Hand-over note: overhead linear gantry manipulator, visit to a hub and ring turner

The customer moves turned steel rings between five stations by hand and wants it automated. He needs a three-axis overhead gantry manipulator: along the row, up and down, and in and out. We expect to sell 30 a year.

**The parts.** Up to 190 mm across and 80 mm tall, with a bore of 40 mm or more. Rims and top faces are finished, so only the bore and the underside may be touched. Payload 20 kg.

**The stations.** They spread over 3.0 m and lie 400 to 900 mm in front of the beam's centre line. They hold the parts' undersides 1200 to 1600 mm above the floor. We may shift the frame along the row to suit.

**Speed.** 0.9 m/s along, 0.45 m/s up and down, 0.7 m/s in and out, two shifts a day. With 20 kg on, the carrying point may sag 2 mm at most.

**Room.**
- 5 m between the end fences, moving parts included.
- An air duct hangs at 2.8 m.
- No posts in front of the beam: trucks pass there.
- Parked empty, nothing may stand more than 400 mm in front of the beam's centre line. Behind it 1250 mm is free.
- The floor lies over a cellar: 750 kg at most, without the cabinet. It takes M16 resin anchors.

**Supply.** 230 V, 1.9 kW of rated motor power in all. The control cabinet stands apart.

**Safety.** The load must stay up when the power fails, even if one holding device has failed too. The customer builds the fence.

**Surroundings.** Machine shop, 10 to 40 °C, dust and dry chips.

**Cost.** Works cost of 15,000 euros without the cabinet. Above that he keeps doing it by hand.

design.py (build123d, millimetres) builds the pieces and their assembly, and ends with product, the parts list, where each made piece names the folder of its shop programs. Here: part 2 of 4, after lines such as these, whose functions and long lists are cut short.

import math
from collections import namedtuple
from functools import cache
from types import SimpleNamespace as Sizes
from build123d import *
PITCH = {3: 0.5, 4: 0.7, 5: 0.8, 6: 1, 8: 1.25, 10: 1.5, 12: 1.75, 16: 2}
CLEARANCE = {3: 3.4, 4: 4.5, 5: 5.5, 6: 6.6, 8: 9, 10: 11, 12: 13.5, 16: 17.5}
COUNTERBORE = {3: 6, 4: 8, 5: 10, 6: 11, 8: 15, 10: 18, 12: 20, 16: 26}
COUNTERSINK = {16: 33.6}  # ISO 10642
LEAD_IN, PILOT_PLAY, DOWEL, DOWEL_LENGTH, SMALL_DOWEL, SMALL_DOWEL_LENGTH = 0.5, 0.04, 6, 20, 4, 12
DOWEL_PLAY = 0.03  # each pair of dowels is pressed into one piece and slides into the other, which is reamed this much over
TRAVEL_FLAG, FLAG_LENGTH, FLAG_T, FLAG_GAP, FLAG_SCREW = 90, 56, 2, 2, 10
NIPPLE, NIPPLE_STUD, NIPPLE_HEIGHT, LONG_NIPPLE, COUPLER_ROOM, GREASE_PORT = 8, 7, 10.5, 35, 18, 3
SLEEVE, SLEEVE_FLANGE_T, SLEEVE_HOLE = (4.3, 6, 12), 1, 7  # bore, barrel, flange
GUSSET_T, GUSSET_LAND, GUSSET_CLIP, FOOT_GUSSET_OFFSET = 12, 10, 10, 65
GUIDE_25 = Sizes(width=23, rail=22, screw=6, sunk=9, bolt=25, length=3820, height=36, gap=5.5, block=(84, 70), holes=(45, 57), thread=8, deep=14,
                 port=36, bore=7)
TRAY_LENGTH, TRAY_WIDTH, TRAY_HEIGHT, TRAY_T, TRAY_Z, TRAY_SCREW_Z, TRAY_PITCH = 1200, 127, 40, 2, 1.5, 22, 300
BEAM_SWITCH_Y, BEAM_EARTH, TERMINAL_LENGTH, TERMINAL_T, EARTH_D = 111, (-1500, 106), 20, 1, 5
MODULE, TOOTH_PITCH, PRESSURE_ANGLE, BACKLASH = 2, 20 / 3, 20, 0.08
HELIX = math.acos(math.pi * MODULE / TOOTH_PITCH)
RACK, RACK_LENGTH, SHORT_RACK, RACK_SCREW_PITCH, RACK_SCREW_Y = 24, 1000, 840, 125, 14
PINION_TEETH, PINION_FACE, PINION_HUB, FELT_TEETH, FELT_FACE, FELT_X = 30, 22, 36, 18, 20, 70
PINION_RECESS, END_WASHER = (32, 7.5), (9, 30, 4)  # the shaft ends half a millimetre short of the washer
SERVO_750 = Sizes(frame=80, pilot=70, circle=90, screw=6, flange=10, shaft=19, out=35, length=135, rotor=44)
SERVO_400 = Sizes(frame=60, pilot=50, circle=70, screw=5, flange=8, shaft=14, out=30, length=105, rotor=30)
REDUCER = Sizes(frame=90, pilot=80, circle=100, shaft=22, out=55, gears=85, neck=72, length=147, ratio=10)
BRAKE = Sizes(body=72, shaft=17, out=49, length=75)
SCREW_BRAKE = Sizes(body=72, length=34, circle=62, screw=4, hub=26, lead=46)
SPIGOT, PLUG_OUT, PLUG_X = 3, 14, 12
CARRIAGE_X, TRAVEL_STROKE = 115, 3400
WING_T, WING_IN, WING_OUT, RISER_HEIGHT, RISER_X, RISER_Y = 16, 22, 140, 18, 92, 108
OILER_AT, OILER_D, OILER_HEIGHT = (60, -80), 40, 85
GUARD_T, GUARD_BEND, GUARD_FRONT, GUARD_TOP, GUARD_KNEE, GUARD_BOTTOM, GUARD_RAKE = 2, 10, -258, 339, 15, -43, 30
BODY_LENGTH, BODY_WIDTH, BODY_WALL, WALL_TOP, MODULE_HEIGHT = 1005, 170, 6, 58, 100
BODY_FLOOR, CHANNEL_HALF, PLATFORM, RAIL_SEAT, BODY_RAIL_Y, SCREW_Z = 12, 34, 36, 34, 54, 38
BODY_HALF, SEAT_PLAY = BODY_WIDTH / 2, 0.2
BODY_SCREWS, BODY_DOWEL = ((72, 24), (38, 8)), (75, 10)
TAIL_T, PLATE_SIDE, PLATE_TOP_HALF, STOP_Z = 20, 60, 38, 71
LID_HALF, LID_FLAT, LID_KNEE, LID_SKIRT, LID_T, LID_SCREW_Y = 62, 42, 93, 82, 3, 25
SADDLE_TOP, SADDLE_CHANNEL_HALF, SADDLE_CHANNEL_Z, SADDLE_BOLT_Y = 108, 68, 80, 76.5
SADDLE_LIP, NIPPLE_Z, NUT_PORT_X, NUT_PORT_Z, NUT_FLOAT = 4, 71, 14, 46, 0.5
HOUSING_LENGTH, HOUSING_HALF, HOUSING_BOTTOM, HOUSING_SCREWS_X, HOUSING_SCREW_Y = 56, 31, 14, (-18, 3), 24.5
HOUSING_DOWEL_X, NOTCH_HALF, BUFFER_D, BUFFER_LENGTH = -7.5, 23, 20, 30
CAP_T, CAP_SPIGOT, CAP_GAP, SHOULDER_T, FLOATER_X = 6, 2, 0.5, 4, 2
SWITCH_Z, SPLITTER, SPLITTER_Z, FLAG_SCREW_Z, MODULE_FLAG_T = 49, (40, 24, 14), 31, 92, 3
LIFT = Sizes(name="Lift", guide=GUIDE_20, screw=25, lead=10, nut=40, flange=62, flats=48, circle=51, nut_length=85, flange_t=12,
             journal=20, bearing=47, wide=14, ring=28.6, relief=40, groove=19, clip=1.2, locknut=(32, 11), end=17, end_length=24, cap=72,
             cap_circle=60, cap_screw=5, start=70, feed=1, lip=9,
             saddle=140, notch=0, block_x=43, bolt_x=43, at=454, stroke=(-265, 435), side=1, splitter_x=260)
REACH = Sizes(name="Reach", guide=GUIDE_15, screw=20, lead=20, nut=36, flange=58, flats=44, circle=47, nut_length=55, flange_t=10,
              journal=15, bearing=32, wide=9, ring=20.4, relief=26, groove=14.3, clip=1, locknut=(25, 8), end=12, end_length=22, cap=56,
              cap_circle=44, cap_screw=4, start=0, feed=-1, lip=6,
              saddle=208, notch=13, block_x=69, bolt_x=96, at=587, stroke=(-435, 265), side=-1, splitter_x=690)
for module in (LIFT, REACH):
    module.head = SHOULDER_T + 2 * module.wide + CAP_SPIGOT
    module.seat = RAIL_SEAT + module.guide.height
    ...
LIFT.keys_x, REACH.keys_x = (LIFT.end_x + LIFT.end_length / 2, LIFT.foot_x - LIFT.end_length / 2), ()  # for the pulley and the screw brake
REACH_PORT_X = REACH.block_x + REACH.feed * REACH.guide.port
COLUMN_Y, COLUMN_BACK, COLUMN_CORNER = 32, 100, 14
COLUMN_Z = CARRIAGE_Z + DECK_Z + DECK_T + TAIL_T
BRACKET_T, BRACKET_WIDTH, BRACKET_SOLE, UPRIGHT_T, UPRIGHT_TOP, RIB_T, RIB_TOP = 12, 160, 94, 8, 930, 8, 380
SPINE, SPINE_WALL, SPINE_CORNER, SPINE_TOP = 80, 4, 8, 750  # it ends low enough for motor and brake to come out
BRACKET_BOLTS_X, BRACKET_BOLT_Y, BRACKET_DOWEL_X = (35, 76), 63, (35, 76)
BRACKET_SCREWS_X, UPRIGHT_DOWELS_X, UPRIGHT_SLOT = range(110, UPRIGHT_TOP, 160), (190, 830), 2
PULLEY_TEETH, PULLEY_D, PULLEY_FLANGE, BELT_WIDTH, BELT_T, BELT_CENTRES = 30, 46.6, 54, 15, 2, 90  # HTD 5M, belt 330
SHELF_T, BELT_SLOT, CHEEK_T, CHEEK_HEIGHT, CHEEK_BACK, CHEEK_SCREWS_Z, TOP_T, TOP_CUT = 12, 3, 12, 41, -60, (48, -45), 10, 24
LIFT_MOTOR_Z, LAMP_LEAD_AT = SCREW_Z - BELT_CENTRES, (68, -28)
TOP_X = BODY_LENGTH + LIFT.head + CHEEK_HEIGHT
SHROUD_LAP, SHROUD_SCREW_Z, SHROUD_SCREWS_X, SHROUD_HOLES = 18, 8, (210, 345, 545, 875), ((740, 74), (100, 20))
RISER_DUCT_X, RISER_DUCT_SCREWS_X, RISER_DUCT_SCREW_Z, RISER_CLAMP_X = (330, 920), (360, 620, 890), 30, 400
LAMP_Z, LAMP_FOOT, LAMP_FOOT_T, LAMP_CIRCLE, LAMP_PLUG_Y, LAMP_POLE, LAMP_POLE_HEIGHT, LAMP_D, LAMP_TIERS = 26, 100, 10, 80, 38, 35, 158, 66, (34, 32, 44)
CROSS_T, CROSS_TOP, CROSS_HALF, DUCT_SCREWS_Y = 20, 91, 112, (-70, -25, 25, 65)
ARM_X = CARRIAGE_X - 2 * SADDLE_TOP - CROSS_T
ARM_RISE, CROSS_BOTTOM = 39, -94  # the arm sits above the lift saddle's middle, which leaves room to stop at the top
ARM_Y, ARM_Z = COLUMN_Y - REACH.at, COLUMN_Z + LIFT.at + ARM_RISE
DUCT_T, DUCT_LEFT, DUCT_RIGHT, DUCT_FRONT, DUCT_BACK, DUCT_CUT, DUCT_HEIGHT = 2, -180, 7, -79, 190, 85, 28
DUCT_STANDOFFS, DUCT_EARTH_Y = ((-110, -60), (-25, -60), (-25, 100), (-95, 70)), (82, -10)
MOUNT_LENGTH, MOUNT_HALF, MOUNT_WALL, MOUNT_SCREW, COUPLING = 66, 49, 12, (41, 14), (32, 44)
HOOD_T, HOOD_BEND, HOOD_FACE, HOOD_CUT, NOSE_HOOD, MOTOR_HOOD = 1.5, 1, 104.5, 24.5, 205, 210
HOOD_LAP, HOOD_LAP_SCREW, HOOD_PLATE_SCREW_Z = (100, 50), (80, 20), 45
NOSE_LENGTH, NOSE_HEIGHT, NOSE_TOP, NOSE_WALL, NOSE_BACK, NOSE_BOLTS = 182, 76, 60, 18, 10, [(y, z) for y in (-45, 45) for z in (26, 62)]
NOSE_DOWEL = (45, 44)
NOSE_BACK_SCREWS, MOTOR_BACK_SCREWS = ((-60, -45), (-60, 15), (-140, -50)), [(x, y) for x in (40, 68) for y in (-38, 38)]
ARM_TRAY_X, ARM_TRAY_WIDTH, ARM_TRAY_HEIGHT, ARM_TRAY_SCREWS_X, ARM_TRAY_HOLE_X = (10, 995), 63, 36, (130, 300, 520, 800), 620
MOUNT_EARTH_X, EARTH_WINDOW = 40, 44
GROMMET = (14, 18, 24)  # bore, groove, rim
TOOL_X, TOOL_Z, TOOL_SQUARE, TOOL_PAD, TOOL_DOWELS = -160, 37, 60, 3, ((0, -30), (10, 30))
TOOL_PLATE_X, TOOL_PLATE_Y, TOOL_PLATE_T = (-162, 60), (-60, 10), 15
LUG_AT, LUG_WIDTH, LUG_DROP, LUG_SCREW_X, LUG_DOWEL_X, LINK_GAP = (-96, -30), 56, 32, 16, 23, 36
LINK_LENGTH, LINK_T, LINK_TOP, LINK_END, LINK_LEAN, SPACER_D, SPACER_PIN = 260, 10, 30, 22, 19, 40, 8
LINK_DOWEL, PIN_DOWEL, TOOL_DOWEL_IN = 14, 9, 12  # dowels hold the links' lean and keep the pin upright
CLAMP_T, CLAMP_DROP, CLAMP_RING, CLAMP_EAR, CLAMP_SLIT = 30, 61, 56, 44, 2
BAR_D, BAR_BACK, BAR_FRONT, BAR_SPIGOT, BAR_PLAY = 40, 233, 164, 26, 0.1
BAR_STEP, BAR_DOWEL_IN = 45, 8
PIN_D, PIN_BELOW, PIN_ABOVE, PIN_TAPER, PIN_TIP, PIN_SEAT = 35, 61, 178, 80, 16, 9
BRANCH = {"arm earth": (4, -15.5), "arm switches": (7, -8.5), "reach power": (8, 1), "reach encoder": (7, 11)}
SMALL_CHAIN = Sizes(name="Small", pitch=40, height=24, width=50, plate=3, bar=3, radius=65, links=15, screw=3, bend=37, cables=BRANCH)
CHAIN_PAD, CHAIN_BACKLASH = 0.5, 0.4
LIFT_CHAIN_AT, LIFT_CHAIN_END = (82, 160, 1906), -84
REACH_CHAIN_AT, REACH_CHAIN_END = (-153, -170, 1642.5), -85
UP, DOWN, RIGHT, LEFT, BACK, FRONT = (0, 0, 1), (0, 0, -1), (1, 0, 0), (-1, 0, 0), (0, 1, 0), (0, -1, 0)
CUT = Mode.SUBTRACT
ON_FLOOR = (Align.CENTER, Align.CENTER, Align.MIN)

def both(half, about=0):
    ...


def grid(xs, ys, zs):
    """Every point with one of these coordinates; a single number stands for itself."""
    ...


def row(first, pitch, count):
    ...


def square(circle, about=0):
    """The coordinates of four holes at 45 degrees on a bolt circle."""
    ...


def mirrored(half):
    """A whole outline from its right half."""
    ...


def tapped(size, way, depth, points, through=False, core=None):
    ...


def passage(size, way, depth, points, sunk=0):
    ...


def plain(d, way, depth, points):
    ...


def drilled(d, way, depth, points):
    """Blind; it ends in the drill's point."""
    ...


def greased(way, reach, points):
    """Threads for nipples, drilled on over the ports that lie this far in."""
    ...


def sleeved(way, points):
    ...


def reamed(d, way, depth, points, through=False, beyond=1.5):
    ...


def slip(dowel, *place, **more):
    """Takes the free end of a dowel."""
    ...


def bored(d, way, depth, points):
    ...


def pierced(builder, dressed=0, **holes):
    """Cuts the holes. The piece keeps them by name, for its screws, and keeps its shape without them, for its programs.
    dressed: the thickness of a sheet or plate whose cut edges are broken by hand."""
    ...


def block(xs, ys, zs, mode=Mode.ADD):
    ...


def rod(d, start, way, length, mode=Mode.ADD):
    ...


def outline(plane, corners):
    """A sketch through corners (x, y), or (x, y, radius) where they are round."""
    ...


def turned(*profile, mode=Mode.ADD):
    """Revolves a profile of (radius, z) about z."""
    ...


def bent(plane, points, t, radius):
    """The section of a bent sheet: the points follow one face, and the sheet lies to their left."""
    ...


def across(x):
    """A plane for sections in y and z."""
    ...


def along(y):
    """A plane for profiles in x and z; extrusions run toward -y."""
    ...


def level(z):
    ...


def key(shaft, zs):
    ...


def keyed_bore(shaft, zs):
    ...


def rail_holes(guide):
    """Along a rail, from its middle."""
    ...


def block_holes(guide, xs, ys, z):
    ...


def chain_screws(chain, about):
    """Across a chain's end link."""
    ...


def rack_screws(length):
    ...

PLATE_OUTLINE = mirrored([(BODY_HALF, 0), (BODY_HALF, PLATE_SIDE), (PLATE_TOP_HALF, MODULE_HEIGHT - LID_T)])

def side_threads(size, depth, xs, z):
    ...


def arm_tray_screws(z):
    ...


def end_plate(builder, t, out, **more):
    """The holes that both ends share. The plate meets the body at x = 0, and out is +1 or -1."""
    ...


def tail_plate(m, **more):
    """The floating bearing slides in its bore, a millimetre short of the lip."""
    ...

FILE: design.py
@cache
def make_lift_tail():
    """The screw brake hangs under it, centred in its relief."""
    circle = SCREW_BRAKE.circle
    return tail_plate(LIFT, brake=tapped(SCREW_BRAKE.screw, RIGHT, 13, grid(-TAIL_T, square(circle), square(circle, SCREW_Z))))


@cache
def make_reach_tail():
    return tail_plate(REACH, nose=tapped(8, RIGHT, TAIL_T, [(-TAIL_T, y, z) for y, z in NOSE_BOLTS], through=True),
                      nose_dowels=reamed(DOWEL, RIGHT, DOWEL_LENGTH / 2, grid(-TAIL_T, both(NOSE_DOWEL[0]), NOSE_DOWEL[1])),
                      **side_threads(4, 10, -TAIL_T / 2, HOOD_PLATE_SCREW_Z))


def head_plate(builder, m, **more):
    """The paired bearings are held between its shoulder and the cap."""
    rod(m.relief, (0, 0, SCREW_Z), RIGHT, m.head, CUT)
    return end_plate(builder, m.head, 1, bearing=bored(m.bearing, LEFT, m.head - SHOULDER_T, [(m.head, 0, SCREW_Z)]),
                     cap=tapped(m.cap_screw, LEFT, 13, grid(m.head, square(m.cap_circle), square(m.cap_circle, SCREW_Z))), **more)


def brake_screws(x):
    return grid(x, square(SERVO_750.circle), square(SERVO_750.circle, LIFT_MOTOR_Z))


def cheek_screws(x):
    return grid(x, both(BODY_HALF - CHEEK_T / 2), CHEEK_SCREWS_Z)


@cache
def make_lift_head():
    """Its shelf carries brake and motor, in slots that set the belt's tension."""
    back, shelf = 3 - COLUMN_BACK, LIFT.head - SHELF_T
    with BuildPart() as plate:
        extrude(outline(across(0), PLATE_OUTLINE), LIFT.head)
        extrude(outline(across(shelf), [(BODY_HALF, 0), (-BODY_HALF, 0), (-BODY_HALF, back, COLUMN_CORNER),
                                        (BODY_HALF, back, COLUMN_CORNER)]), SHELF_T)
        with BuildSketch(across(shelf)):
            with Locations((0, LIFT_MOTOR_Z)):
                SlotCenterToCenter(BELT_SLOT, SERVO_750.pilot + 0.2, rotation=90)
            with Locations(*[(y, z) for _, y, z in brake_screws(0)]):
                SlotCenterToCenter(BELT_SLOT, CLEARANCE[6], rotation=90)
        extrude(amount=SHELF_T, mode=CUT)
        return head_plate(plate, LIFT, cheeks=tapped(5, LEFT, 12, [p for p in cheek_screws(LIFT.head) if p[2] > 0]),
                          shelf_cheeks=tapped(5, LEFT, SHELF_T, [p for p in cheek_screws(LIFT.head) if p[2] < 0], through=True),
                          lamp_lead=plain(16, LEFT, SHELF_T, [(LIFT.head, *LAMP_LEAD_AT)]))


def mount_screws(x):
    return grid(x, both(MOUNT_SCREW[0]), both(MOUNT_SCREW[1], SCREW_Z))


@cache
def make_reach_head():
    with BuildPart() as plate:
        extrude(outline(across(0), PLATE_OUTLINE), REACH.head)
        return head_plate(plate, REACH, mount=tapped(6, LEFT, 15, mount_screws(REACH.head)),
                          **side_threads(4, 10, REACH.head / 2, HOOD_PLATE_SCREW_Z))


def bearing_cap(m):
    """Its spigot presses on the outer rings, and its rim stands CAP_GAP off the plate, so that narrow rings are clamped too"""
    bore, spigot, rim, tip = m.relief / 2, (m.bearing - PILOT_PLAY) / 2, (m.cap - PILOT_PLAY) / 2, -CAP_SPIGOT - CAP_GAP
    with BuildPart() as cap:
        turned((bore, tip), (spigot - LEAD_IN, tip), (spigot, tip + LEAD_IN), (spigot, 0), (rim, 0), (rim, CAP_T - LEAD_IN),
               (rim - LEAD_IN, CAP_T), (bore, CAP_T))
        return pierced(cap, screws=passage(m.cap_screw, DOWN, CAP_T, grid(square(m.cap_circle), square(m.cap_circle), CAP_T)))


@cache
def make_lift_bearing_cap():
    return bearing_cap(LIFT)


@cache
def make_reach_bearing_cap():
    return bearing_cap(REACH)


def nut_screws(m):
    """Across the screw's axis."""
    return [(m.circle / 2 * math.cos(math.radians(a)), m.circle / 2 * math.sin(math.radians(a))) for a in (-45, 0, 45, 135, 180, 225)]


def nut_housing(m):
    """The nut floats in its bore: it finds the screw's line, and is tightened there once the saddle is on. Two drillings bring its grease."""
    half, port_y = HOUSING_LENGTH / 2, m.side * HOUSING_SCREW_Y
    with BuildPart() as housing:
        block(both(half), both(HOUSING_HALF), (HOUSING_BOTTOM, m.seat))
        return pierced(housing, nut=bored(m.nut + NUT_FLOAT, LEFT, HOUSING_LENGTH, [(half, 0, SCREW_Z)]),
                       grease_in=drilled(GREASE_PORT, DOWN, m.seat - NUT_PORT_Z + 2, [(NUT_PORT_X, port_y, m.seat)]),
                       grease_out=drilled(GREASE_PORT, LEFT, half - NUT_PORT_X, [(half, port_y, NUT_PORT_Z)]),
                       flange=tapped(6, LEFT, 15, [(half, y, SCREW_Z + z) for y, z in nut_screws(m)]),
                       saddle=tapped(6, DOWN, 12.5, grid(HOUSING_SCREWS_X, both(HOUSING_SCREW_Y), m.seat)),
                       dowels=reamed(SMALL_DOWEL, DOWN, SMALL_DOWEL_LENGTH / 2, grid(HOUSING_DOWEL_X, both(HOUSING_SCREW_Y), m.seat), beyond=0))


@cache
def make_lift_nut_housing():
    return nut_housing(LIFT)


@cache
def make_reach_nut_housing():
    return nut_housing(REACH)


def saddle(m, **more):
    """It passes under the cover, and its two cheeks stand up beside it. The long saddle is notched for the buffers.
    The blocks lie against its two lips, which take the arm's tilting moment; the second rail is tightened last, to suit."""
    height, end, flank = SADDLE_TOP - m.seat, m.saddle / 2, BODY_RAIL_Y + m.guide.block[1] / 2
    with BuildPart() as slide:
        block(both(m.saddle / 2), both(BODY_HALF), (m.seat, SADDLE_TOP))
        for y in (-1, 1):
            block(both(end), (y * flank, y * (flank + m.lip)), (m.seat - SADDLE_LIP, m.seat))
        block(both(m.saddle / 2), both(SADDLE_CHANNEL_HALF), (SADDLE_CHANNEL_Z, SADDLE_TOP), CUT)
        for x in (-1, 1) if m.notch else ():
            extrude(outline(level(m.seat), [(x * end, -NOTCH_HALF), (x * end, NOTCH_HALF), (x * (end - m.notch), NOTCH_HALF, 9),
                                            (x * (end - m.notch), -NOTCH_HALF, 9)]), height, mode=CUT)
        return pierced(slide, blocks=passage(m.guide.thread, DOWN, height, block_holes(m.guide, both(m.block_x), both(BODY_RAIL_Y), SADDLE_TOP),
                                             sunk=height - 17.5 + m.guide.deep),
                       housing=passage(6, DOWN, height, grid(HOUSING_SCREWS_X, both(HOUSING_SCREW_Y), SADDLE_TOP), sunk=height - 9.5),
                       housing_dowels=slip(SMALL_DOWEL, UP, SMALL_DOWEL_LENGTH / 2 + 1, grid(HOUSING_DOWEL_X, both(HOUSING_SCREW_Y), m.seat)),
                       cross=tapped(8, DOWN, 21, grid(both(m.bolt_x), both(SADDLE_BOLT_Y), SADDLE_TOP)),
                       dowels=reamed(DOWEL, DOWN, DOWEL_LENGTH / 2, grid(0, both(SADDLE_BOLT_Y), SADDLE_TOP)),
                       flag=tapped(4, (0, -m.side, 0), 10, grid(both(FLAG_SCREW), m.side * BODY_HALF, FLAG_SCREW_Z)),
                       nut_nipple=greased((0, -m.side, 0), BODY_HALF - HOUSING_SCREW_Y, [(NUT_PORT_X, m.side * BODY_HALF, NIPPLE_Z)]),
                       nut_port=drilled(GREASE_PORT, UP, NIPPLE_Z - m.seat, [(NUT_PORT_X, m.side * HOUSING_SCREW_Y, m.seat)]), **more)


@cache
def make_lift_saddle():
    return saddle(LIFT)


@cache
def make_reach_saddle():
    """Its blocks are greased from its sides: the lower two from below, the upper two through the duct."""
    xs, reach = both(REACH_PORT_X), BODY_HALF - BODY_RAIL_Y
    return saddle(REACH, lower_nipples=greased(BACK, reach, grid(xs, -BODY_HALF, NIPPLE_Z)),
                  upper_nipples=greased(FRONT, reach, grid(xs, BODY_HALF, NIPPLE_Z)),
                  ports=drilled(GREASE_PORT, UP, NIPPLE_Z - REACH.seat, grid(xs, both(BODY_RAIL_Y), REACH.seat)))


@cache
def make_module_flag():
    """It stands on two spacers and trips a module's three switches. The ball nut is greased through one of its windows"""
    with BuildPart() as flag:
        block(both(FLAG_LENGTH / 2), (-10, FLAG_SCREW_Z - SWITCH_Z + 4), (0, MODULE_FLAG_T))
        return pierced(flag, screws=passage(4, DOWN, MODULE_FLAG_T, grid(both(FLAG_SCREW), 0, MODULE_FLAG_T)),
                       windows=plain(COUPLER_ROOM, DOWN, MODULE_FLAG_T, grid(both(NUT_PORT_X), FLAG_SCREW_Z - NIPPLE_Z, MODULE_FLAG_T)))


# ---------------------------------------------------------------- Column

@cache
def make_bracket_sole():
    """Its underside is faced after welding, square to the upright."""
    with BuildPart() as plate:
        block((0, BRACKET_SOLE), both(BRACKET_WIDTH / 2), (0, BRACKET_T))
        return pierced(plate, bolts=passage(10, DOWN, BRACKET_T, grid(BRACKET_BOLTS_X, both(BRACKET_BOLT_Y), BRACKET_T)),
                       dowels=slip(DOWEL, UP, BRACKET_T, grid(BRACKET_DOWEL_X, 0, 0), through=True))


@cache
def make_bracket_upright():
    """It backs the module over the whole stroke, and is faced after welding. Its upper dowel lies in a slot, and only sets the module plumb."""
    y, (lower, upper) = BODY_SCREWS[0][0], UPRIGHT_DOWELS_X
    with BuildPart() as plate:
        block((BRACKET_T - TAIL_T, UPRIGHT_TOP), both(BRACKET_WIDTH / 2), (-UPRIGHT_T, 0))
        with BuildSketch():
            with Locations((upper, y)):
                SlotCenterToCenter(UPRIGHT_SLOT, DOWEL + DOWEL_PLAY)
        extrude(amount=-UPRIGHT_T, mode=CUT)
        return pierced(plate, screws=passage(8, UP, UPRIGHT_T, grid(BRACKET_SCREWS_X, both(y), -UPRIGHT_T)),
                       dowels=slip(DOWEL, DOWN, UPRIGHT_T, grid(lower, y, 0), through=True))


@cache
def make_bracket_spine():
    """A closed tube behind the open module, which takes the arm's twist when the carriage starts and stops."""
    with BuildPart() as tube:
        with BuildSketch():
            RectangleRounded(SPINE, SPINE, SPINE_CORNER)
            RectangleRounded(SPINE - 2 * SPINE_WALL, SPINE - 2 * SPINE_WALL, SPINE_CORNER - SPINE_WALL, mode=CUT)
        extrude(amount=SPINE_TOP + TAIL_T - BRACKET_T)
    return tube.part


@cache
def make_bracket_rib():
    """One lies on each side of the spine's foot. Its inner corner is clipped to clear the weld."""
    run, rise = SPINE - SPINE_CORNER - RIB_T, RIB_TOP - BRACKET_T
    with BuildPart() as plate:
        extrude(outline(Plane.XY, [(GUSSET_CLIP, 0), (run, 0), (run, rise), (0, rise), (0, GUSSET_CLIP)]), RIB_T)
        return pierced(plate)


@cache
def make_belt_cheek():
    """Its lip reaches under the cover and keeps fingers off the belt. Turned end for end, it serves the other side."""
    inner, lip = BODY_HALF - CHEEK_T, LID_HALF - LID_T - 1
    with BuildPart() as cheek:
        extrude(outline(across(0), [(inner, CHEEK_BACK), (BODY_HALF, CHEEK_BACK), (BODY_HALF, PLATE_SIDE), (lip, LID_SKIRT - 1),
                                    (lip, LID_SKIRT - 13), (inner, WALL_TOP, 9)]), CHEEK_HEIGHT)
        return pierced(cheek, screws=passage(5, LEFT, CHEEK_HEIGHT, [p for p in cheek_screws(CHEEK_HEIGHT) if p[1] > 0]))


def lamp_screws(x, z):
    return grid(x, square(LAMP_CIRCLE), square(LAMP_CIRCLE, z))


@cache
def make_column_cap():
    side = BODY_HALF + GUARD_T
    half = [(side, -COLUMN_BACK, COLUMN_CORNER), (side, MODULE_HEIGHT - TOP_CUT), (side - TOP_CUT, MODULE_HEIGHT)]
    with BuildPart() as cap:
        extrude(outline(across(0), [*half, *((-y, *rest) for y, *rest in reversed(half))]), TOP_T)
        return pierced(cap, screws=passage(5, LEFT, TOP_T, cheek_screws(TOP_T), sunk=5.5),
                       lamp=tapped(4, LEFT, TOP_T, lamp_screws(TOP_T, LAMP_Z), through=True),
                       plug=plain(16, LEFT, TOP_T, [(TOP_T, LAMP_PLUG_Y, LAMP_Z)]))


@cache
def make_column_shroud():
    """Smoked, over bracket, motor and belt."""
    side, foot = BODY_HALF + GUARD_T, 2 - TAIL_T
    with BuildPart() as shroud:
        extrude(bent(across(foot), [(-side, SHROUD_LAP), (-side, -COLUMN_BACK), (side, -COLUMN_BACK), (side, SHROUD_LAP)], GUARD_T,
                     COLUMN_CORNER - GUARD_T), TOP_X - 1 - foot)
        block((foot, 170), (0, side), (-72, -21), CUT)  # the cables come in here
        for x, d in SHROUD_HOLES:
            rod(d, (x, 0, -COLUMN_BACK), UP, GUARD_T, CUT)
        return pierced(shroud, back=sleeved(FRONT, grid(SHROUD_SCREWS_X, side, SHROUD_SCREW_Z)),
                       front=sleeved(BACK, grid(SHROUD_SCREWS_X, -side, SHROUD_SCREW_Z)))


RISER_WEB = CARRIAGE_X - LIFT_CHAIN_AT[0] - SMALL_CHAIN.height / 2 - CHAIN_PAD - TRAY_T


@cache
def make_chain_riser():
    """Backs the lift chain's fixed run and leads its cables up the column."""
    x, y = LIFT_CHAIN_AT[2] - COLUMN_Z, LIFT_CHAIN_AT[1] - COLUMN_Y
    web, edge = RISER_WEB, y + SMALL_CHAIN.width / 2 + 8
    with BuildPart() as riser:
        extrude(bent(across(RISER_DUCT_X[0]), [(BODY_HALF, web + 21), (BODY_HALF, web), (edge, web), (edge, web + 21)], TRAY_T, 2),
                RISER_DUCT_X[1] - RISER_DUCT_X[0])
        return pierced(riser, dressed=TRAY_T, screws=passage(5, FRONT, TRAY_T, grid(RISER_DUCT_SCREWS_X, BODY_HALF + TRAY_T, RISER_DUCT_SCREW_Z)),
                       access=plain(7, FRONT, TRAY_T, grid(RISER_DUCT_SCREWS_X, edge, RISER_DUCT_SCREW_Z)),
                       chain=passage(3, UP, TRAY_T, grid(x - SMALL_CHAIN.pitch / 2, chain_screws(SMALL_CHAIN, y), web)),
                       clamp=passage(3, UP, TRAY_T, grid(RISER_CLAMP_X, chain_screws(SMALL_CHAIN, y), web)))


# ---------------------------------------------------------------- Cross plate and duct

@cache
def make_cross_plate():
    """Joins the two saddles at right angles. It lies on the lift saddle: x up, z toward the arm."""
    with BuildPart() as plate:
        block((CROSS_BOTTOM, CROSS_TOP), both(CROSS_HALF), (0, CROSS_T))
        return pierced(plate, lift=passage(8, DOWN, CROSS_T, grid(both(LIFT.bolt_x, -ARM_RISE), both(SADDLE_BOLT_Y), CROSS_T), sunk=8.5),
                       reach=passage(8, UP, CROSS_T, grid(both(SADDLE_BOLT_Y), both(REACH.bolt_x), 0), sunk=8.5),
                       lift_dowels=slip(DOWEL, UP, DOWEL_LENGTH / 2 + 1, grid(-ARM_RISE, both(SADDLE_BOLT_Y), 0)),
                       reach_dowels=slip(DOWEL, DOWN, DOWEL_LENGTH / 2 + 1, grid(both(SADDLE_BOLT_Y), 0, CROSS_T)),
                       duct=tapped(5, LEFT, 12, grid(CROSS_TOP, DUCT_SCREWS_Y, CROSS_T / 2)),
                       earth=tapped(6, LEFT, 12, grid(CROSS_TOP, DUCT_EARTH_Y, CROSS_T / 2)))


DUCT_TAB_X = LIFT_CHAIN_AT[0] - 2 * SMALL_CHAIN.radius + SMALL_CHAIN.height / 2 + CHAIN_PAD
DUCT_TAB_Y = both(SMALL_CHAIN.width / 2 + 5, LIFT_CHAIN_AT[1])


def on_cross_plate(ys):
    """Points on the duct's floor, over the cross plate's edge."""
    return grid(DUCT_RIGHT - CROSS_T / 2, [COLUMN_Y + y for y in ys], DUCT_T)


def coupler_holes(t, z):
    """Over the reach saddle's upper nipples"""
    return plain(COUPLER_ROOM, DOWN, t, grid(ARM_X + NIPPLE_Z, both(REACH_PORT_X, COLUMN_Y), z))


@cache
def make_duct_floor():
    """Holds the moving end of the lift chain, on its tab, and the still end of the reach chain. Two earth terminals bond it and the cross plate."""
    tab, screw_z = DUCT_TAB_X + DUCT_T, LIFT_CHAIN_AT[2] + LIFT_CHAIN_END - SMALL_CHAIN.pitch / 2 - ARM_Z - CROSS_TOP
    with BuildPart() as floor:
        extrude(outline(Plane.XY, [(DUCT_LEFT, DUCT_FRONT), (DUCT_RIGHT, DUCT_FRONT), (DUCT_RIGHT, DUCT_TAB_Y[0] - 3), (tab - 8, DUCT_TAB_Y[0] - 3),
                                   (tab - 8, DUCT_BACK),
                                   (DUCT_LEFT + DUCT_CUT, DUCT_BACK), (DUCT_LEFT, DUCT_BACK - DUCT_CUT)]), DUCT_T)
        extrude(bent(along(DUCT_TAB_Y[1]), [(tab - 10, 0), (tab, 0), (tab, screw_z + 7)], DUCT_T, 2), DUCT_TAB_Y[1] - DUCT_TAB_Y[0])
        return pierced(floor, screws=passage(5, DOWN, DUCT_T, on_cross_plate(DUCT_SCREWS_Y)),
                       earth=passage(6, DOWN, DUCT_T, on_cross_plate(DUCT_EARTH_Y)), nipples=coupler_holes(DUCT_T, DUCT_T),
                       standoffs=plain(7.1, UP, DUCT_T, [(x, y, 0) for x, y in DUCT_STANDOFFS]),
                       lift_chain=passage(3, LEFT, DUCT_T, grid(tab, chain_screws(SMALL_CHAIN, LIFT_CHAIN_AT[1]), screw_z)),
                       reach_chain=passage(3, UP, DUCT_T, grid(chain_screws(SMALL_CHAIN, REACH_CHAIN_AT[0]),
                                                               REACH_CHAIN_AT[1] - REACH_CHAIN_END + SMALL_CHAIN.pitch / 2, 0)))


@cache
def make_duct_lid():
    left, right, front, top, corner = DUCT_LEFT - HOOD_T - 0.5, DUCT_RIGHT + HOOD_T + 0.5, DUCT_FRONT - HOOD_T - 0.5, DUCT_HEIGHT + HOOD_T, HOOD_T + HOOD_BEND
    back, chain, inset = DUCT_TAB_Y[0] - 3, REACH_CHAIN_AT[0] + SMALL_CHAIN.width / 2 + 2, corner + 1  # inside corners keep off the bends
    with BuildPart() as lid:
        extrude(outline(level(DUCT_HEIGHT), [(left + inset, front + inset), (right - corner, front + inset), (right - corner, back),
                                             (DUCT_TAB_X - 32, back, 3), (DUCT_TAB_X - 32, DUCT_BACK),
                                             (DUCT_LEFT + DUCT_CUT, DUCT_BACK), (left + inset, DUCT_BACK - DUCT_CUT)]), HOOD_T)
        extrude(bent(across(chain), [(front + 10, top), (front, top), (front, 0)], HOOD_T, HOOD_BEND), right - inset - 1 - chain)
        extrude(bent(along(DUCT_BACK - DUCT_CUT), [(left + 10, top), (left, top), (left, 0)], HOOD_T, HOOD_BEND),
                DUCT_BACK - DUCT_CUT - front - inset)
        extrude(bent(along(back), [(right, 0), (right, top), (right - 10, top)], HOOD_T, HOOD_BEND), back - front - inset)
        return pierced(lid, dressed=HOOD_T, screws=passage(4, DOWN, HOOD_T, [(x, y, top) for x, y in DUCT_STANDOFFS]),
                       nipples=coupler_holes(HOOD_T, top))


# ---------------------------------------------------------------- Arm

@cache
def make_motor_mount():
    """Centred on the bearing cap; the coupling is tightened through its window"""
    with BuildPart() as mount:
        block((0, MOUNT_LENGTH), both(MOUNT_HALF), (0, 2 * SCREW_Z))
        return pierced(mount, cap=bored(REACH.cap, RIGHT, MOUNT_LENGTH - MOUNT_WALL, [(0, 0, SCREW_Z)]),
                       pilot=bored(SERVO_400.pilot, LEFT, MOUNT_WALL, [(MOUNT_LENGTH, 0, SCREW_Z)]),
                       window=plain(36, DOWN, SCREW_Z / 2, [(MOUNT_LENGTH / 2, 0, 2 * SCREW_Z)]),
                       screws=passage(6, LEFT, MOUNT_LENGTH, mount_screws(MOUNT_LENGTH), sunk=8),
                       motor=tapped(5, LEFT, 14, grid(MOUNT_LENGTH, square(SERVO_400.circle), square(SERVO_400.circle, SCREW_Z))),
                       earth=tapped(6, UP, 11, [(MOUNT_EARTH_X, 0, 0)], through=True),
                       back=tapped(4, UP, 10, [(x - REACH.head, y, 0) for x, y in MOTOR_BACK_SCREWS]))


@cache
def make_nose_block():
    """A corner bracket on the arm's tail plate, with the tool face underneath"""
    wall, x = NOSE_WALL - BODY_HALF, TOOL_X + TAIL_T
    with BuildPart() as nose:
        extrude(outline(Plane.XY, [(0, -BODY_HALF), (0, NOSE_TOP), (-NOSE_WALL, NOSE_TOP), (-NOSE_LENGTH, wall + 20), (-NOSE_LENGTH, -BODY_HALF)]),
                NOSE_HEIGHT)
        extrude(outline(level(NOSE_BACK), [(-NOSE_WALL, wall, 11), (-NOSE_WALL, NOSE_TOP), (-NOSE_LENGTH, NOSE_TOP), (-NOSE_LENGTH, wall)]),
                NOSE_HEIGHT, mode=CUT)
        return pierced(nose, bolts=passage(8, RIGHT, NOSE_WALL, [(-NOSE_WALL, y, z) for y, z in NOSE_BOLTS]),
                       tool=tapped(6, BACK, NOSE_WALL - 5.5, grid(both(TOOL_SQUARE / 2, x), -BODY_HALF, both(TOOL_SQUARE / 2, TOOL_Z))),
                       dowels=reamed(DOWEL, BACK, TOOL_DOWEL_IN, [(x + b, -BODY_HALF, TOOL_Z + a) for a, b in TOOL_DOWELS]),
                       tail_dowels=slip(DOWEL, LEFT, DOWEL_LENGTH / 2 + 1, grid(0, both(NOSE_DOWEL[0]), NOSE_DOWEL[1]), beyond=0),
                       back=tapped(4, UP, NOSE_BACK, [(x + TAIL_T, y, 0) for x, y in NOSE_BACK_SCREWS], through=True))


def hood(length, out, plate_screw):
    """A hood from the body's end at x = 0 outward, with its end folded in and its sides lapping the body. Gives its screw holes."""
    side, corner, (lap, lap_top), (lap_x, lap_z) = BODY_HALF + HOOD_T, HOOD_T + HOOD_BEND, HOOD_LAP, HOOD_LAP_SCREW
    flat, knee, end = side - HOOD_CUT - 4, HOOD_FACE - HOOD_CUT, out * length
    extrude(bent(across(0), mirrored([(side, -HOOD_T), (side, knee), (side - HOOD_CUT, HOOD_FACE)]), HOOD_T, HOOD_BEND), out * (length - corner))
    extrude(bent(along(flat), [(end, knee), (end, HOOD_FACE), (end - out * 10, HOOD_FACE)][::out], HOOD_T, HOOD_BEND), 2 * flat)
    extrude(outline(across(end), mirrored([(side, -HOOD_T), (side, knee - 1), (flat + 5, HOOD_FACE - corner - 1.5),
                                           (flat, HOOD_FACE - corner - 1.5)])), -out * HOOD_T)
    for y in (-1, 1):
        block((0, -out * lap), (y * BODY_HALF, y * side), (-HOOD_T, lap_top))
    points = lambda y: [(-out * lap_x, y, lap_z), (out * plate_screw, y, HOOD_PLATE_SCREW_Z)]
    return dict(top=passage(4, FRONT, HOOD_T, points(side)), bottom=passage(4, BACK, HOOD_T, points(-side)))


@cache
def make_nose_hood():
    with BuildPart() as shell:
        holes = hood(NOSE_HOOD, -1, TAIL_T / 2)
        block((HOOD_T + HOOD_BEND - NOSE_HOOD, TOOL_X + 42), (-BODY_HALF - HOOD_T, -BODY_HALF), (-HOOD_T, TOOL_Z + 36), CUT)  # for the tool plate's pad
        return pierced(shell, dressed=HOOD_T, **holes)


@cache
def make_motor_hood():
    with BuildPart() as shell:
        return pierced(shell, dressed=HOOD_T, **hood(MOTOR_HOOD, 1, REACH.head / 2))


@cache
def make_nose_back():
    with BuildPart() as plate:
        block((HOOD_T + 0.5 - NOSE_HOOD, 0), both(BODY_HALF - 0.5), (-HOOD_T, 0))
        return pierced(plate, screws=passage(4, UP, HOOD_T, [(x, y, -HOOD_T) for x, y in NOSE_BACK_SCREWS]))


def plugs(motor):
    """The tips of a motor's power and encoder plugs."""
    return [(-PLUG_X, motor.frame / 2 + PLUG_OUT, -30), (PLUG_X, motor.frame / 2 + PLUG_OUT, 22 - motor.length)]

@cache
def make_motor_back():
    flange = REACH.head + MOUNT_LENGTH
    with BuildPart() as plate:
        block((0, MOTOR_HOOD - HOOD_T - 0.5), both(BODY_HALF - 0.5), (-HOOD_T, 0))
        return pierced(plate, screws=passage(4, UP, HOOD_T, [(x, y, -HOOD_T) for x, y in MOTOR_BACK_SCREWS]),
                       earth=plain(EARTH_WINDOW, UP, HOOD_T, [(REACH.head + MOUNT_EARTH_X - TERMINAL_LENGTH / 2, 0, -HOOD_T)]),
                       plugs=plain(22, UP, HOOD_T, [(flange - z, x, -HOOD_T) for x, _, z in plugs(SERVO_400)]))


ARM_TRAY_FLOOR = REACH_CHAIN_AT[2] - ARM_Z - SMALL_CHAIN.height / 2 - CHAIN_PAD - TRAY_T


@cache
def make_arm_tray():
    """Carries the reach chain on the arm's back"""
    floor, lane = ARM_TRAY_FLOOR, REACH_CHAIN_AT[0] - ARM_X
    with BuildPart() as tray:
        extrude(bent(across(ARM_TRAY_X[0]), [(floor + ARM_TRAY_HEIGHT, 0), (floor, 0), (floor, -ARM_TRAY_WIDTH), (floor + 18, -ARM_TRAY_WIDTH)],
                     TRAY_T, 2), ARM_TRAY_X[1] - ARM_TRAY_X[0])
        return pierced(tray, dressed=TRAY_T, screws=passage(5, UP, TRAY_T, arm_tray_screws(-TRAY_T)),
                       lead=plain(GROMMET[1], BACK, TRAY_T, [(ARM_TRAY_HOLE_X, floor, lane - BRANCH["arm switches"][1])]),
                       chain=passage(3, BACK, TRAY_T, grid(REACH_CHAIN_AT[1] - ARM_Y + SMALL_CHAIN.pitch / 2, floor,
                                                           chain_screws(SMALL_CHAIN, lane))))


# ---------------------------------------------------------------- Tool

@cache
def make_tool_plate():
    (left, right), (front, back), tab, top = TOOL_PLATE_X, TOOL_PLATE_Y, TOOL_SQUARE / 2 + 10, TOOL_PLATE_T + TOOL_PAD
    with BuildPart() as plate:
        extrude(outline(Plane.XY, [(left, front), (right, front), (right, back), (tab, back, 7), (tab, tab), (-tab, tab), (-tab, back, 7),
                                   (left, back)]), TOOL_PLATE_T)
        block((-TOOL_Z, 35), both(tab), (TOOL_PLATE_T, top))
        return pierced(plate, screws=passage(6, UP, top, grid(both(TOOL_SQUARE / 2), both(TOOL_SQUARE / 2), 0), sunk=7.5),
                       dowels=slip(DOWEL, DOWN, DOWEL_LENGTH - TOOL_DOWEL_IN + 0.5, [(x, y, top) for x, y in TOOL_DOWELS], beyond=1),
                       lug_dowels=slip(SMALL_DOWEL, UP, SMALL_DOWEL_LENGTH / 2 + 0.5, grid(both(LUG_DOWEL_X, LUG_AT[0]), LUG_AT[1], 0)),
                       lug=passage(6, DOWN, TOOL_PLATE_T, grid(both(LUG_SCREW_X, LUG_AT[0]), both(9, LUG_AT[1]), TOOL_PLATE_T), sunk=6))


LEAN = Vector(-math.sin(math.radians(LINK_LEAN)), 0, -math.cos(math.radians(LINK_LEAN)))


def link_dowels(z):
    """Two in each face that a link lies on, along the link from its bolt at this height."""
    points = lambda y: [tuple(LEAN * s + (0, y, z)) for s in both(LINK_DOWEL)]
    return dict(front_dowels=reamed(SMALL_DOWEL, BACK, SMALL_DOWEL_LENGTH / 2, points(-LINK_GAP / 2), beyond=0),
                rear_dowels=reamed(SMALL_DOWEL, FRONT, SMALL_DOWEL_LENGTH / 2, points(LINK_GAP / 2), beyond=0))


@cache
def make_tool_lug():
    with BuildPart() as lug:
        with BuildSketch(along(LINK_GAP / 2)):
            Circle(LUG_WIDTH / 2)
            Rectangle(LUG_WIDTH, LUG_DROP, align=(Align.CENTER, Align.MIN))
        extrude(amount=LINK_GAP)
        return pierced(lug, bolt=passage(10, BACK, LINK_GAP, [(0, -LINK_GAP / 2, 0)]),
                       plate=tapped(6, DOWN, 15, grid(both(LUG_SCREW_X), both(9), LUG_DROP)),
                       dowels=reamed(SMALL_DOWEL, DOWN, SMALL_DOWEL_LENGTH / 2, grid(both(LUG_DOWEL_X), 0, LUG_DROP), beyond=0), **link_dowels(0))


@cache
def make_tool_link():
    lean = math.asin((LINK_TOP - LINK_END) / LINK_LENGTH)
    flank = [(x + r * math.sin(lean), r * math.cos(lean)) for x, r in ((0, LINK_TOP), (LINK_LENGTH, LINK_END))]
    with BuildPart() as link:
        with BuildSketch():
            Circle(LINK_TOP)
            with Locations((LINK_LENGTH, 0)):
                Circle(LINK_END)
            Polygon(*[(x, -y) for x, y in flank], *flank[::-1], align=None)
        extrude(amount=LINK_T)
        return pierced(link, bolts=passage(10, DOWN, LINK_T, grid((0, LINK_LENGTH), 0, LINK_T)),
                       dowels=slip(SMALL_DOWEL, UP, SMALL_DOWEL_LENGTH / 2 + 0.5, grid((*both(LINK_DOWEL), *both(LINK_DOWEL, LINK_LENGTH)), 0, 0),
                                   beyond=1),
                       spacer=reamed(SPACER_PIN, UP, 4.5, [(LINK_LENGTH / 2, 0, 0)], beyond=0))


@cache
def make_link_spacer():
    r, pin, half = SPACER_D / 2, (SPACER_PIN - PILOT_PLAY) / 2, LINK_GAP / 2
    end = [(r, half - LEAD_IN), (r - LEAD_IN, half), (pin, half), (pin, half + 4 - LEAD_IN), (pin - LEAD_IN, half + 4), (0, half + 4)]
    with BuildPart() as spacer:
        turned(*[(x, -z) for x, z in reversed(end)], *end)
    return spacer.part


@cache
def make_bar_clamp():
    """A slit collar, drawn shut by one screw, on a stem that hangs between the links."""
    stem, ring, ear = LINK_GAP / 2, CLAMP_RING / 2, 12
    with BuildPart() as clamp:
        with BuildSketch(across(-CLAMP_T / 2)) as sketch:
            Circle(ring)
            Rectangle(LINK_GAP, CLAMP_DROP + LINK_DOWEL + 5, align=(Align.CENTER, Align.MIN))
            Rectangle(CLAMP_EAR, 2 * ear, align=(Align.MIN, Align.CENTER))
            fillet([v for v in sketch.vertices() if abs(math.hypot(v.X, v.Y) - ring) < 0.01
                    and (abs(abs(v.X) - stem) < 0.01 or abs(abs(v.Y) - ear) < 0.01)], 5.5)
        extrude(amount=CLAMP_T)
        block(both(CLAMP_T / 2), (0, CLAMP_EAR), both(CLAMP_SLIT / 2), CUT)
        return pierced(clamp, bar=bored(BAR_D + BAR_PLAY, LEFT, CLAMP_T, [(CLAMP_T / 2, 0, 0)]),
                       bolt=passage(10, BACK, LINK_GAP, [(0, -stem, CLAMP_DROP)]), **link_dowels(CLAMP_DROP),
                       dowel=reamed(DOWEL, UP, ring - BAR_D / 2 + 1, [(0, 0, -ring)], through=True),
                       screw=passage(6, DOWN, ear, [(0, CLAMP_EAR - 7.5, ear)]), thread=tapped(6, DOWN, ear, [(0, CLAMP_EAR - 7.5, 0)], through=True))


@cache
def make_tool_bar():
    r, spigot, end = BAR_D / 2, (BAR_SPIGOT - BAR_PLAY) / 2, BAR_FRONT - PIN_SEAT
    with BuildPart() as bar:
        turned((0, -BAR_BACK), (r - 3, -BAR_BACK), (r, 3 - BAR_BACK), (r, end - 11), (r - 2, end - 9), (spigot, end - 9), (spigot, end - LEAD_IN),
               (spigot - LEAD_IN, end), (0, end))
        return pierced(bar, pin=tapped(10, DOWN, 22, [(0, 0, end)]),
                       settings=reamed(DOWEL, RIGHT, BAR_DOWEL_IN, grid(-r, 0, (0, -BAR_STEP)), beyond=0),
                       dowel=reamed(SMALL_DOWEL, DOWN, SMALL_DOWEL_LENGTH / 2, [(PIN_DOWEL, 0, end)], beyond=0))


@cache
def make_tool_pin():
    r = PIN_D / 2
    with BuildPart() as pin:
        turned((0, -PIN_BELOW), (r - 3, -PIN_BELOW), (r, 3 - PIN_BELOW), (r, PIN_ABOVE - PIN_TAPER), (PIN_TIP / 2, PIN_ABOVE - 3),
               (PIN_TIP / 2 - 3, PIN_ABOVE), (0, PIN_ABOVE))
        return pierced(pin, seat=plain(BAR_SPIGOT, RIGHT, r - PIN_SEAT, [(-r, 0, 0)]), screw=passage(10, LEFT, PIN_D, [(r, 0, 0)], sunk=12),
                       dowel=reamed(SMALL_DOWEL, RIGHT, SMALL_DOWEL_LENGTH / 2 + 0.5, [(-PIN_SEAT, 0, PIN_DOWEL)], beyond=0))


# ---------------------------------------------------------------- Bought parts

def threads(piece, *more):
    """Marks a bought piece with its threads (male, d, pitch, from, to), besides its tapped holes."""
    holes = [(False, h.size, PITCH[h.size], p, tuple(Vector(p) + Vector(h.way) * h.depth))
             for h in getattr(piece, "holes", {}).values() if h.kind == "tap" for p in h.points]
    piece.threads = [dict(zip(("male", "d", "pitch", "from", "to"), thread)) for thread in (*holes, *more)]
    return piece


def hexagon(flats, z, height, mode=Mode.ADD):
    with BuildSketch(level(z)) as sketch:
        RegularPolygon(flats / 2, 6, major_radius=False)
    extrude(sketch.sketch, height, mode=mode)


@cache
def make_screw(standard, d, length):
    tip, key_size = min(0.12 * d, 0.6), {3: 2.5, 4: 3, 5: 4, 6: 5, 8: 6, 10: 8, 12: 10, 16: 14}[d]
    shank = [(0, -length), (d / 2 - tip, -length), (d / 2, tip - length), (d / 2, 0)]
    with BuildPart() as screw:
        if standard == "ISO4762":
            r = {3: 5.5, 4: 7, 5: 8.5, 6: 10, 8: 13, 10: 16, 12: 18, 16: 24}[d] / 2
            turned(*shank, (r, 0), (r, 0.9 * d), (0.9 * r, d), (0, d))
            hexagon(key_size, 0.45 * d, d, CUT)
        elif standard == "ISO7380":
            r, high = {3: 5.7, 4: 7.6, 5: 9.5, 6: 10.5}[d] / 2, 0.55 * d
            turned(*shank, (r, 0), (r, 0.15 * high), (0.9 * r, 0.4 * high), (0.4 * r, high), (0, high))
            hexagon(0.6 * d, 0.3 * high, d, CUT)
        elif standard == "ISO10642":
            r = COUNTERSINK[d] / 2
            turned(*shank[:-1], (d / 2, d / 2 - r), (r - 1, -1), (r - 1, 0), (0, 0))
            hexagon(10, -0.33 * d, d, CUT)
            return threads(screw.part, (True, d, PITCH[d], (0, 0, d / 2 - r), (0, 0, -length)))
        else:
            turned(*shank, (0, 0))
            hexagon(d / 2, -0.6 * d, d, CUT)
    return screw.part


@cache
def make_nut(flats, d, height, collar=0):
    with BuildPart() as nut:
        hexagon(flats, 0, height)
        if collar:
            turned((0, height), (flats / 2 - 0.5, height), (0.4 * flats, height + collar), (0, height + collar))
        rod(d, (0, 0, 0), UP, height + collar, CUT)
    return nut.part


@cache
def make_ring(bore, outside, height):
    """Washers, standoffs and bearing rings."""
    with BuildPart() as ring:
        with BuildSketch():
            Circle(outside / 2)
            Circle(bore / 2, mode=CUT)
        extrude(amount=height)
    return ring.part


@cache
def make_dowel(d, length):
    r, tip = d / 2, d / 10
    with BuildPart() as pin:
        turned((0, 0), (r - tip, 0), (r, tip), (r, length - tip), (r - tip, length), (0, length))
    return pin.part


@cache
def make_earth_terminal():
    """Its barrel points along +y."""
    with BuildPart() as terminal:
        rod(12, (0, 0, 0), UP, TERMINAL_T)
        block(both(2), (0, TERMINAL_LENGTH), (0, TERMINAL_T))
        rod(EARTH_D + 1, (0, TERMINAL_LENGTH, (EARTH_D + 1) / 2 + 0.2), FRONT, TERMINAL_LENGTH / 2)
        return pierced(terminal, screw=passage(6, DOWN, TERMINAL_T, [(0, 0, TERMINAL_T)]))


@cache
def make_grommet():
    bore, groove, rim = (d / 2 for d in GROMMET)
    with BuildPart() as grommet:
        turned((bore, -2), (rim, -2), (rim, 0), (groove, 0), (groove, TRAY_T), (rim, TRAY_T), (rim, TRAY_T + 2), (bore, TRAY_T + 2))
    return grommet.part


@cache
def make_pillar(size, length, top=None):
    """top: its inner thread, if that is smaller than the stud."""
    with BuildPart() as pillar:
        hexagon(2 * size, 0, length)
        rod(size, (0, 0, 0), DOWN, 10)
        return threads(pierced(pillar, top=tapped(top or size, DOWN, 13, [(0, 0, length)])), (True, size, PITCH[size], (0, 0, 0), (0, 0, -10)))


@cache
def make_sleeve(diameters, length):
    """Its flange stands on z = 0."""
    bore, barrel, rim = (d / 2 for d in diameters)
    with BuildPart() as sleeve:
        turned((bore, -length), (barrel, -length), (barrel, 0), (rim, 0), (rim, SLEEVE_FLANGE_T), (bore, SLEEVE_FLANGE_T))
    return sleeve.part


@cache
def make_nipple(height):
    neck = height - 6.5
    with BuildPart() as nipple:
        turned((0, -NIPPLE_STUD), (NIPPLE / 2, -NIPPLE_STUD), (NIPPLE / 2, 0), (2.25, 0), (2.25, neck + 2), (3.25, neck + 3.5, 1), (2, height),
               (0, height))
        hexagon(NIPPLE + 1, 0, neck)
        rod(2, (0, 0, -NIPPLE_STUD), UP, NIPPLE_STUD + neck, CUT)
    return threads(nipple.part, (True, NIPPLE, PITCH[NIPPLE], (0, 0, 0), (0, 0, -NIPPLE_STUD)))


@cache
def make_buffer(d, length, size):
    stud = 10 if size < 8 else 16
    with BuildPart() as buffer:
        turned((0, -stud), (size / 2, -stud), (size / 2, 0), (d / 2, 0), (d / 2, length, d / 6), (0, length))
    return threads(buffer.part, (True, size, PITCH[size], (0, 0, 0), (0, 0, -stud)))


def rail_section(guide, x, play=0):
    r, h, waist = guide.width / 2 + play, guide.rail, guide.width / 10
    return outline(across(x), mirrored([(r, 0), (r, 0.3 * h), (r - waist, 0.42 * h), (r - waist, 0.58 * h), (r, 0.7 * h), (r, h - 1 + play),
                                        (r - 1, h + play)]))


def rail(guide):
    with BuildPart() as bar:
        extrude(rail_section(guide, -guide.length / 2), guide.length)
        screws = passage(guide.screw, DOWN, guide.rail, grid(rail_holes(guide), 0, guide.rail), sunk=guide.sunk)
        return pierced(bar, screws=screws._replace(d=guide.bore))


def guide_block(guide):
    """A steel body between two end caps with their wipers. One cap has a grease nipple, or a port with an O-ring in its top."""
    (length, width), top = guide.block, guide.height
    narrow = min(width, 48) / 2
    with BuildPart() as runner:
        block(both(0.35 * length), both(narrow), (guide.gap, top))
        block(both(0.35 * length), both(width / 2), (top - guide.deep, top))
        block(both(length / 2), both(narrow - 0.5), (guide.gap, top - 0.5))
        if guide.port:
            rod(7, (guide.port, 0, top), DOWN, 1)
            rod(GREASE_PORT, (guide.port, 0, top), DOWN, 4, CUT)
        else:
            rod(5, (length / 2, 0, top - 5), RIGHT, 6)
        extrude(rail_section(guide, -length / 2, 0.04), length, mode=CUT)
        return threads(pierced(runner, top=tapped(guide.thread, DOWN, guide.deep, block_holes(guide, [0], [0], top), through=True)))


FLANK = math.tan(math.radians(PRESSURE_ANGLE)) / math.cos(HELIX)  # of a tooth, across the axis


@cache
def make_rack(length):
    """Its pitch line lies on the x axis, and at half its height a gap lies at x = 0."""
    slant, half = RACK * math.tan(HELIX), TOOTH_PITCH / 4 + BACKLASH / 2
    gap = [(-half - MODULE * FLANK, -MODULE), (-half + 1.25 * MODULE * FLANK, 1.25 * MODULE), (half - 1.25 * MODULE * FLANK, 1.25 * MODULE),
           (half + MODULE * FLANK, -MODULE)]
    teeth = [(k * TOOTH_PITCH + x - slant / 2, y) for k in range(-2, round(length / TOOTH_PITCH) + 3) for x, y in gap]
    with BuildPart() as rack:
        extrude(outline(Plane.XY, [*teeth, (teeth[-1][0], RACK - MODULE), (teeth[0][0], RACK - MODULE)]), math.hypot(slant, RACK),
                dir=(slant, 0, RACK))
        block((0.05, length - 0.05), both(RACK), (0, RACK), Mode.INTERSECT)
        return pierced(rack, screws=passage(6, DOWN, RACK, grid(rack_screws(length), RACK_SCREW_Y, RACK), sunk=7))


def helical_wheel(teeth, face):
    """Involute teeth from z = -face / 2 to face / 2; at z = 0 a tooth points along +x."""
    pitch = teeth * TOOTH_PITCH / math.tau
    base, tip, root, twist = pitch / math.hypot(1, FLANK), pitch + MODULE, pitch - 1.25 * MODULE, -face * math.tan(HELIX) / pitch
    involute = lambda r: math.sqrt(max((r / base) ** 2 - 1, 0)) - math.acos(min(base / r, 1))
    flank = [(r, (TOOTH_PITCH / 4 - BACKLASH / 2) / pitch + involute(pitch) - involute(r)) for r in row(root, (tip - root) / 5, 6)]
    edges = []
    for k in range(teeth):
        rising, falling, following = ([Vector(r * math.cos(a := n * math.tau / teeth + side * half - twist / 2), r * math.sin(a), -face / 2)
                                       for r, half in flank] for n, side in ((k, -1), (k, 1), (k + 1, -1)))
        edges += [Edge.make_spline(rising), Edge.make_line(rising[-1], falling[-1]), Edge.make_spline(falling[::-1]),
                  Edge.make_line(falling[0], following[0])]
    return Solid.extrude_linear_with_rotation(Face(Wire(edges)), (0, 0, -face / 2), (0, 0, face), math.degrees(twist))


@cache
def make_pinion():
    """A screw and washer in its recess draw it against the shaft's collar, and take the helix's thrust."""
    top = PINION_FACE / 2 + PINION_HUB
    with BuildPart() as pinion:
        add(helical_wheel(PINION_TEETH, PINION_FACE))
        rod(48, (0, 0, 0), UP, top)
        keyed_bore(REDUCER.shaft, (-PINION_FACE / 2, top))
        rod(PINION_RECESS[0], (0, 0, -PINION_FACE / 2), UP, PINION_RECESS[1], CUT)
    return pinion.part


@cache
def make_felt_pinion():
    with BuildPart() as pinion:
        add(helical_wheel(FELT_TEETH, FELT_FACE))
        rod(12.1, (0, 0, -FELT_FACE / 2), UP, FELT_FACE, CUT)
    return pinion.part


FELT_DROP = GUIDE_25.height - RACK / 2


@cache
def make_felt_axle():
    """Drawn solid, though the oil comes in at its top."""
    low, high = both(FELT_FACE / 2 + 0.2)
    with BuildPart() as axle:
        turned((0, low - 3), (9, low - 3), (9, low), (6, low), (6, high), (9, high), (9, FELT_DROP), (4, FELT_DROP), (4, FELT_DROP + WING_T),
               (3, FELT_DROP + WING_T), (3, FELT_DROP + WING_T + 6), (0, FELT_DROP + WING_T + 6))
    return threads(axle.part, (True, 8, PITCH[8], (0, 0, FELT_DROP), (0, 0, FELT_DROP + WING_T)))


@cache
def make_oiler():
    with BuildPart() as oiler:
        turned((0, -12), (4, -12), (4, 0), (OILER_D / 2, 0), (OILER_D / 2, OILER_HEIGHT, 6), (0, OILER_HEIGHT))
        rod(8, (0, 0, 15), FRONT, OILER_D / 2 + 6)
    return threads(oiler.part, (True, 8, PITCH[8], (0, 0, 0), (0, 0, -12)))


def flange(frame, zs):
    with BuildSketch(level(min(zs))) as sketch:
        Rectangle(frame, frame)
        chamfer(sketch.vertices(), 3)
    extrude(sketch.sketch, max(zs) - min(zs))


def servo_case(s):
    """Its flange face lies at z = 0. Flange, stator with relieved corners, and two keyed plugs."""
    relief = square(s.circle)[1] - COUNTERBORE[s.screw] / 2 - 0.5
    with BuildPart() as case:
        flange(s.frame, (-s.length, 0))
        for x, y, _ in grid((-1, 1), (-1, 1), 0):
            block((x * relief, x * s.frame), (y * relief, y * s.frame), (-s.length, -s.flange), CUT)
        rod(s.pilot - PILOT_PLAY, (0, 0, 0), UP, SPIGOT)
        for x, y, z in plugs(s):
            block(both(8, x), (0, y - 9), both(8, z))
            rod(14, (x, 0, z), BACK, y)
        rod(s.shaft + 0.1, (0, 0, SPIGOT), DOWN, s.length - 15, CUT)
        rod(s.rotor + 1, (0, 0, -19.8), DOWN, s.length - 64.6, CUT)
        return pierced(case, screws=passage(s.screw, UP, s.flange, grid(square(s.circle), square(s.circle), -s.flange)))


def servo_rotor(s):
    with BuildPart() as rotor:
        rod(s.shaft, (0, 0, s.out), DOWN, s.out + s.length - 20)
        rod(s.rotor, (0, 0, -20), DOWN, s.length - 65)
        key(s.shaft, (8, s.out - 2))
    return rotor.part


def motor_seat(z):
    """The recess that takes an 80 frame motor, and its four threads."""
    rod(SERVO_750.pilot, (0, 0, z), UP, SPIGOT + 1, CUT)
    return tapped(6, UP, 14, grid(square(SERVO_750.circle), square(SERVO_750.circle), z), through=True)


@cache
def make_reducer_case():
    """Its output face lies at z = 0."""
    r = REDUCER
    with BuildPart() as case:
        flange(r.frame, (-r.gears, 0))
        rod(r.neck, (0, 0, 0), DOWN, r.length)
        flange(SERVO_750.frame, (-r.length, 25 - r.length))
        rod(r.pilot - PILOT_PLAY, (0, 0, 0), UP, SPIGOT)
        turned((0, SPIGOT), (12.55, SPIGOT), (12.55, -44.8), (36, -44.8), (36, -78.2), (20.05, -78.2), (20.05, -91.8), (27, -91.8), (27, -104.2),
               (20.05, -104.2), (20.05, -r.length), (0, -r.length), mode=CUT)
        return threads(pierced(case, motor=motor_seat(-r.length),
                               output=tapped(6, DOWN, 14, grid(square(r.circle), square(r.circle), 0), through=True)))


@cache
def make_reducer_output():
    """Shaft and carrier with three planets."""
    r = REDUCER
    with BuildPart() as output:
        rod(r.shaft, (0, 0, 0), UP, r.out)
        rod(25, (0, 0, SPIGOT + 2), DOWN, 52)
        rod(68, (0, 0, -45), DOWN, 13)
        with Locations((0, 0, -78)), PolarLocations(20, 3):
            Cylinder(15.8, 20, align=ON_FLOOR)
        key(r.shaft, (SPIGOT + 12, r.out - 2))
        return threads(pierced(output, end=tapped(8, DOWN, 19, [(0, 0, r.out)])))


@cache
def make_reducer_input():
    """Clamp hub, bearing and sun."""
    with BuildPart() as sun:
        rod(40, (0, 0, SPIGOT + 2 - REDUCER.length), UP, 55)
        rod(52, (0, 0, -104), UP, 12)
        rod(8, (0, 0, -90), UP, 31)
        keyed_bore(SERVO_750.shaft, (-REDUCER.length, SERVO_750.out + 1 - REDUCER.length))
    return sun.part


@cache
def make_brake_case():
    b, s = BRAKE, SERVO_750
    with BuildPart() as case:
        flange(s.frame, (-12, 0))
        rod(b.body, (0, 0, 0), DOWN, b.length)
        flange(s.frame, (-b.length, 14 - b.length))
        rod(s.pilot - PILOT_PLAY, (0, 0, 0), UP, SPIGOT)
        rod(12, (0, 0, -35), BACK, s.frame / 2 + PLUG_OUT)
        turned((0, SPIGOT), (10.05, SPIGOT), (10.05, -23.8), (30, -23.8), (30, -32.2), (17.05, -32.2), (17.05, -b.length), (0, -b.length), mode=CUT)
        return threads(pierced(case, motor=motor_seat(-b.length),
                               output=tapped(6, DOWN, 12, grid(square(s.circle), square(s.circle), 0), through=True)))


@cache
def make_brake_shaft():
    """Hub, friction disc and output shaft."""
    b = BRAKE
    with BuildPart() as shaft:
        seat = b.out - LIFT.end_length
        turned((0, b.out), (b.shaft / 2, b.out), (b.shaft / 2, seat), (10, seat), (10, -24), (29, -24), (29, -32), (17, -32),
               (17, SPIGOT + 2 - b.length), (0, SPIGOT + 2 - b.length))
        key(b.shaft, (seat + 2, b.out - 2))
        keyed_bore(SERVO_750.shaft, (-b.length, SERVO_750.out + 1 - b.length))
    return shaft.part


@cache
def make_screw_brake_case():
    """Magnet, springs, armature and pulse encoder. Its flange face lies at z = 0."""
    b = SCREW_BRAKE
    with BuildPart() as case:
        rod(b.body, (0, 0, 0), DOWN, b.length)
        rod(LIFT.relief - 0.1, (0, 0, 0), UP, CAP_SPIGOT)
        rod(12, (0, 0, -b.length / 2), BACK, b.lead)
        rod(b.hub + 2, (0, 0, CAP_SPIGOT), DOWN, CAP_SPIGOT + b.length, CUT)
        rod(2 * b.hub + 1, (0, 0, -5.8), DOWN, 5.4, CUT)
        return pierced(case, screws=passage(b.screw, UP, b.length, grid(square(b.circle), square(b.circle), -b.length), sunk=4.5))


@cache
def make_screw_brake_hub():
    """A circlip holds it up against the screw's shoulder. The friction disc slides on its splines, and so lets the screw grow."""
    top = LIFT.foot_x - LIFT.start + TAIL_T
    with BuildPart() as hub:
        rod(SCREW_BRAKE.hub, (0, 0, top), DOWN, LIFT.end_length)
        rod(2 * SCREW_BRAKE.hub, (0, 0, -6), DOWN, 5)
        keyed_bore(LIFT.end, (top - LIFT.end_length, top))
    return hub.part


@cache
def make_pulley(flanges):
    """The first flange lies under the belt."""
    with BuildPart() as pulley:
        rod(PULLEY_D, (0, 0, 0), UP, LIFT.end_length)
        with Locations((0, 0, 4)), PolarLocations(PULLEY_D / 2 - 0.5, PULLEY_TEETH, 180 / PULLEY_TEETH):
            Cylinder(1.6, BELT_WIDTH + 1, align=ON_FLOOR, mode=CUT)
        for z in (2.5, BELT_WIDTH + 5)[:flanges]:
            rod(PULLEY_FLANGE, (0, 0, z), UP, 1.5)
        keyed_bore(LIFT.end, (0, LIFT.end_length))
        return threads(pierced(pulley, set_screw=tapped(5, LEFT, 14, [(PULLEY_D / 2, 0, LIFT.end_length / 2)], through=True)))


@cache
def make_belt():
    """Its teeth are left off"""
    with BuildPart() as belt:
        with BuildSketch():
            SlotCenterToCenter(BELT_CENTRES, PULLEY_D + 2 * BELT_T)
            SlotCenterToCenter(BELT_CENTRES, PULLEY_D + 0.02, mode=CUT)
        extrude(amount=BELT_WIDTH)
    return belt.part
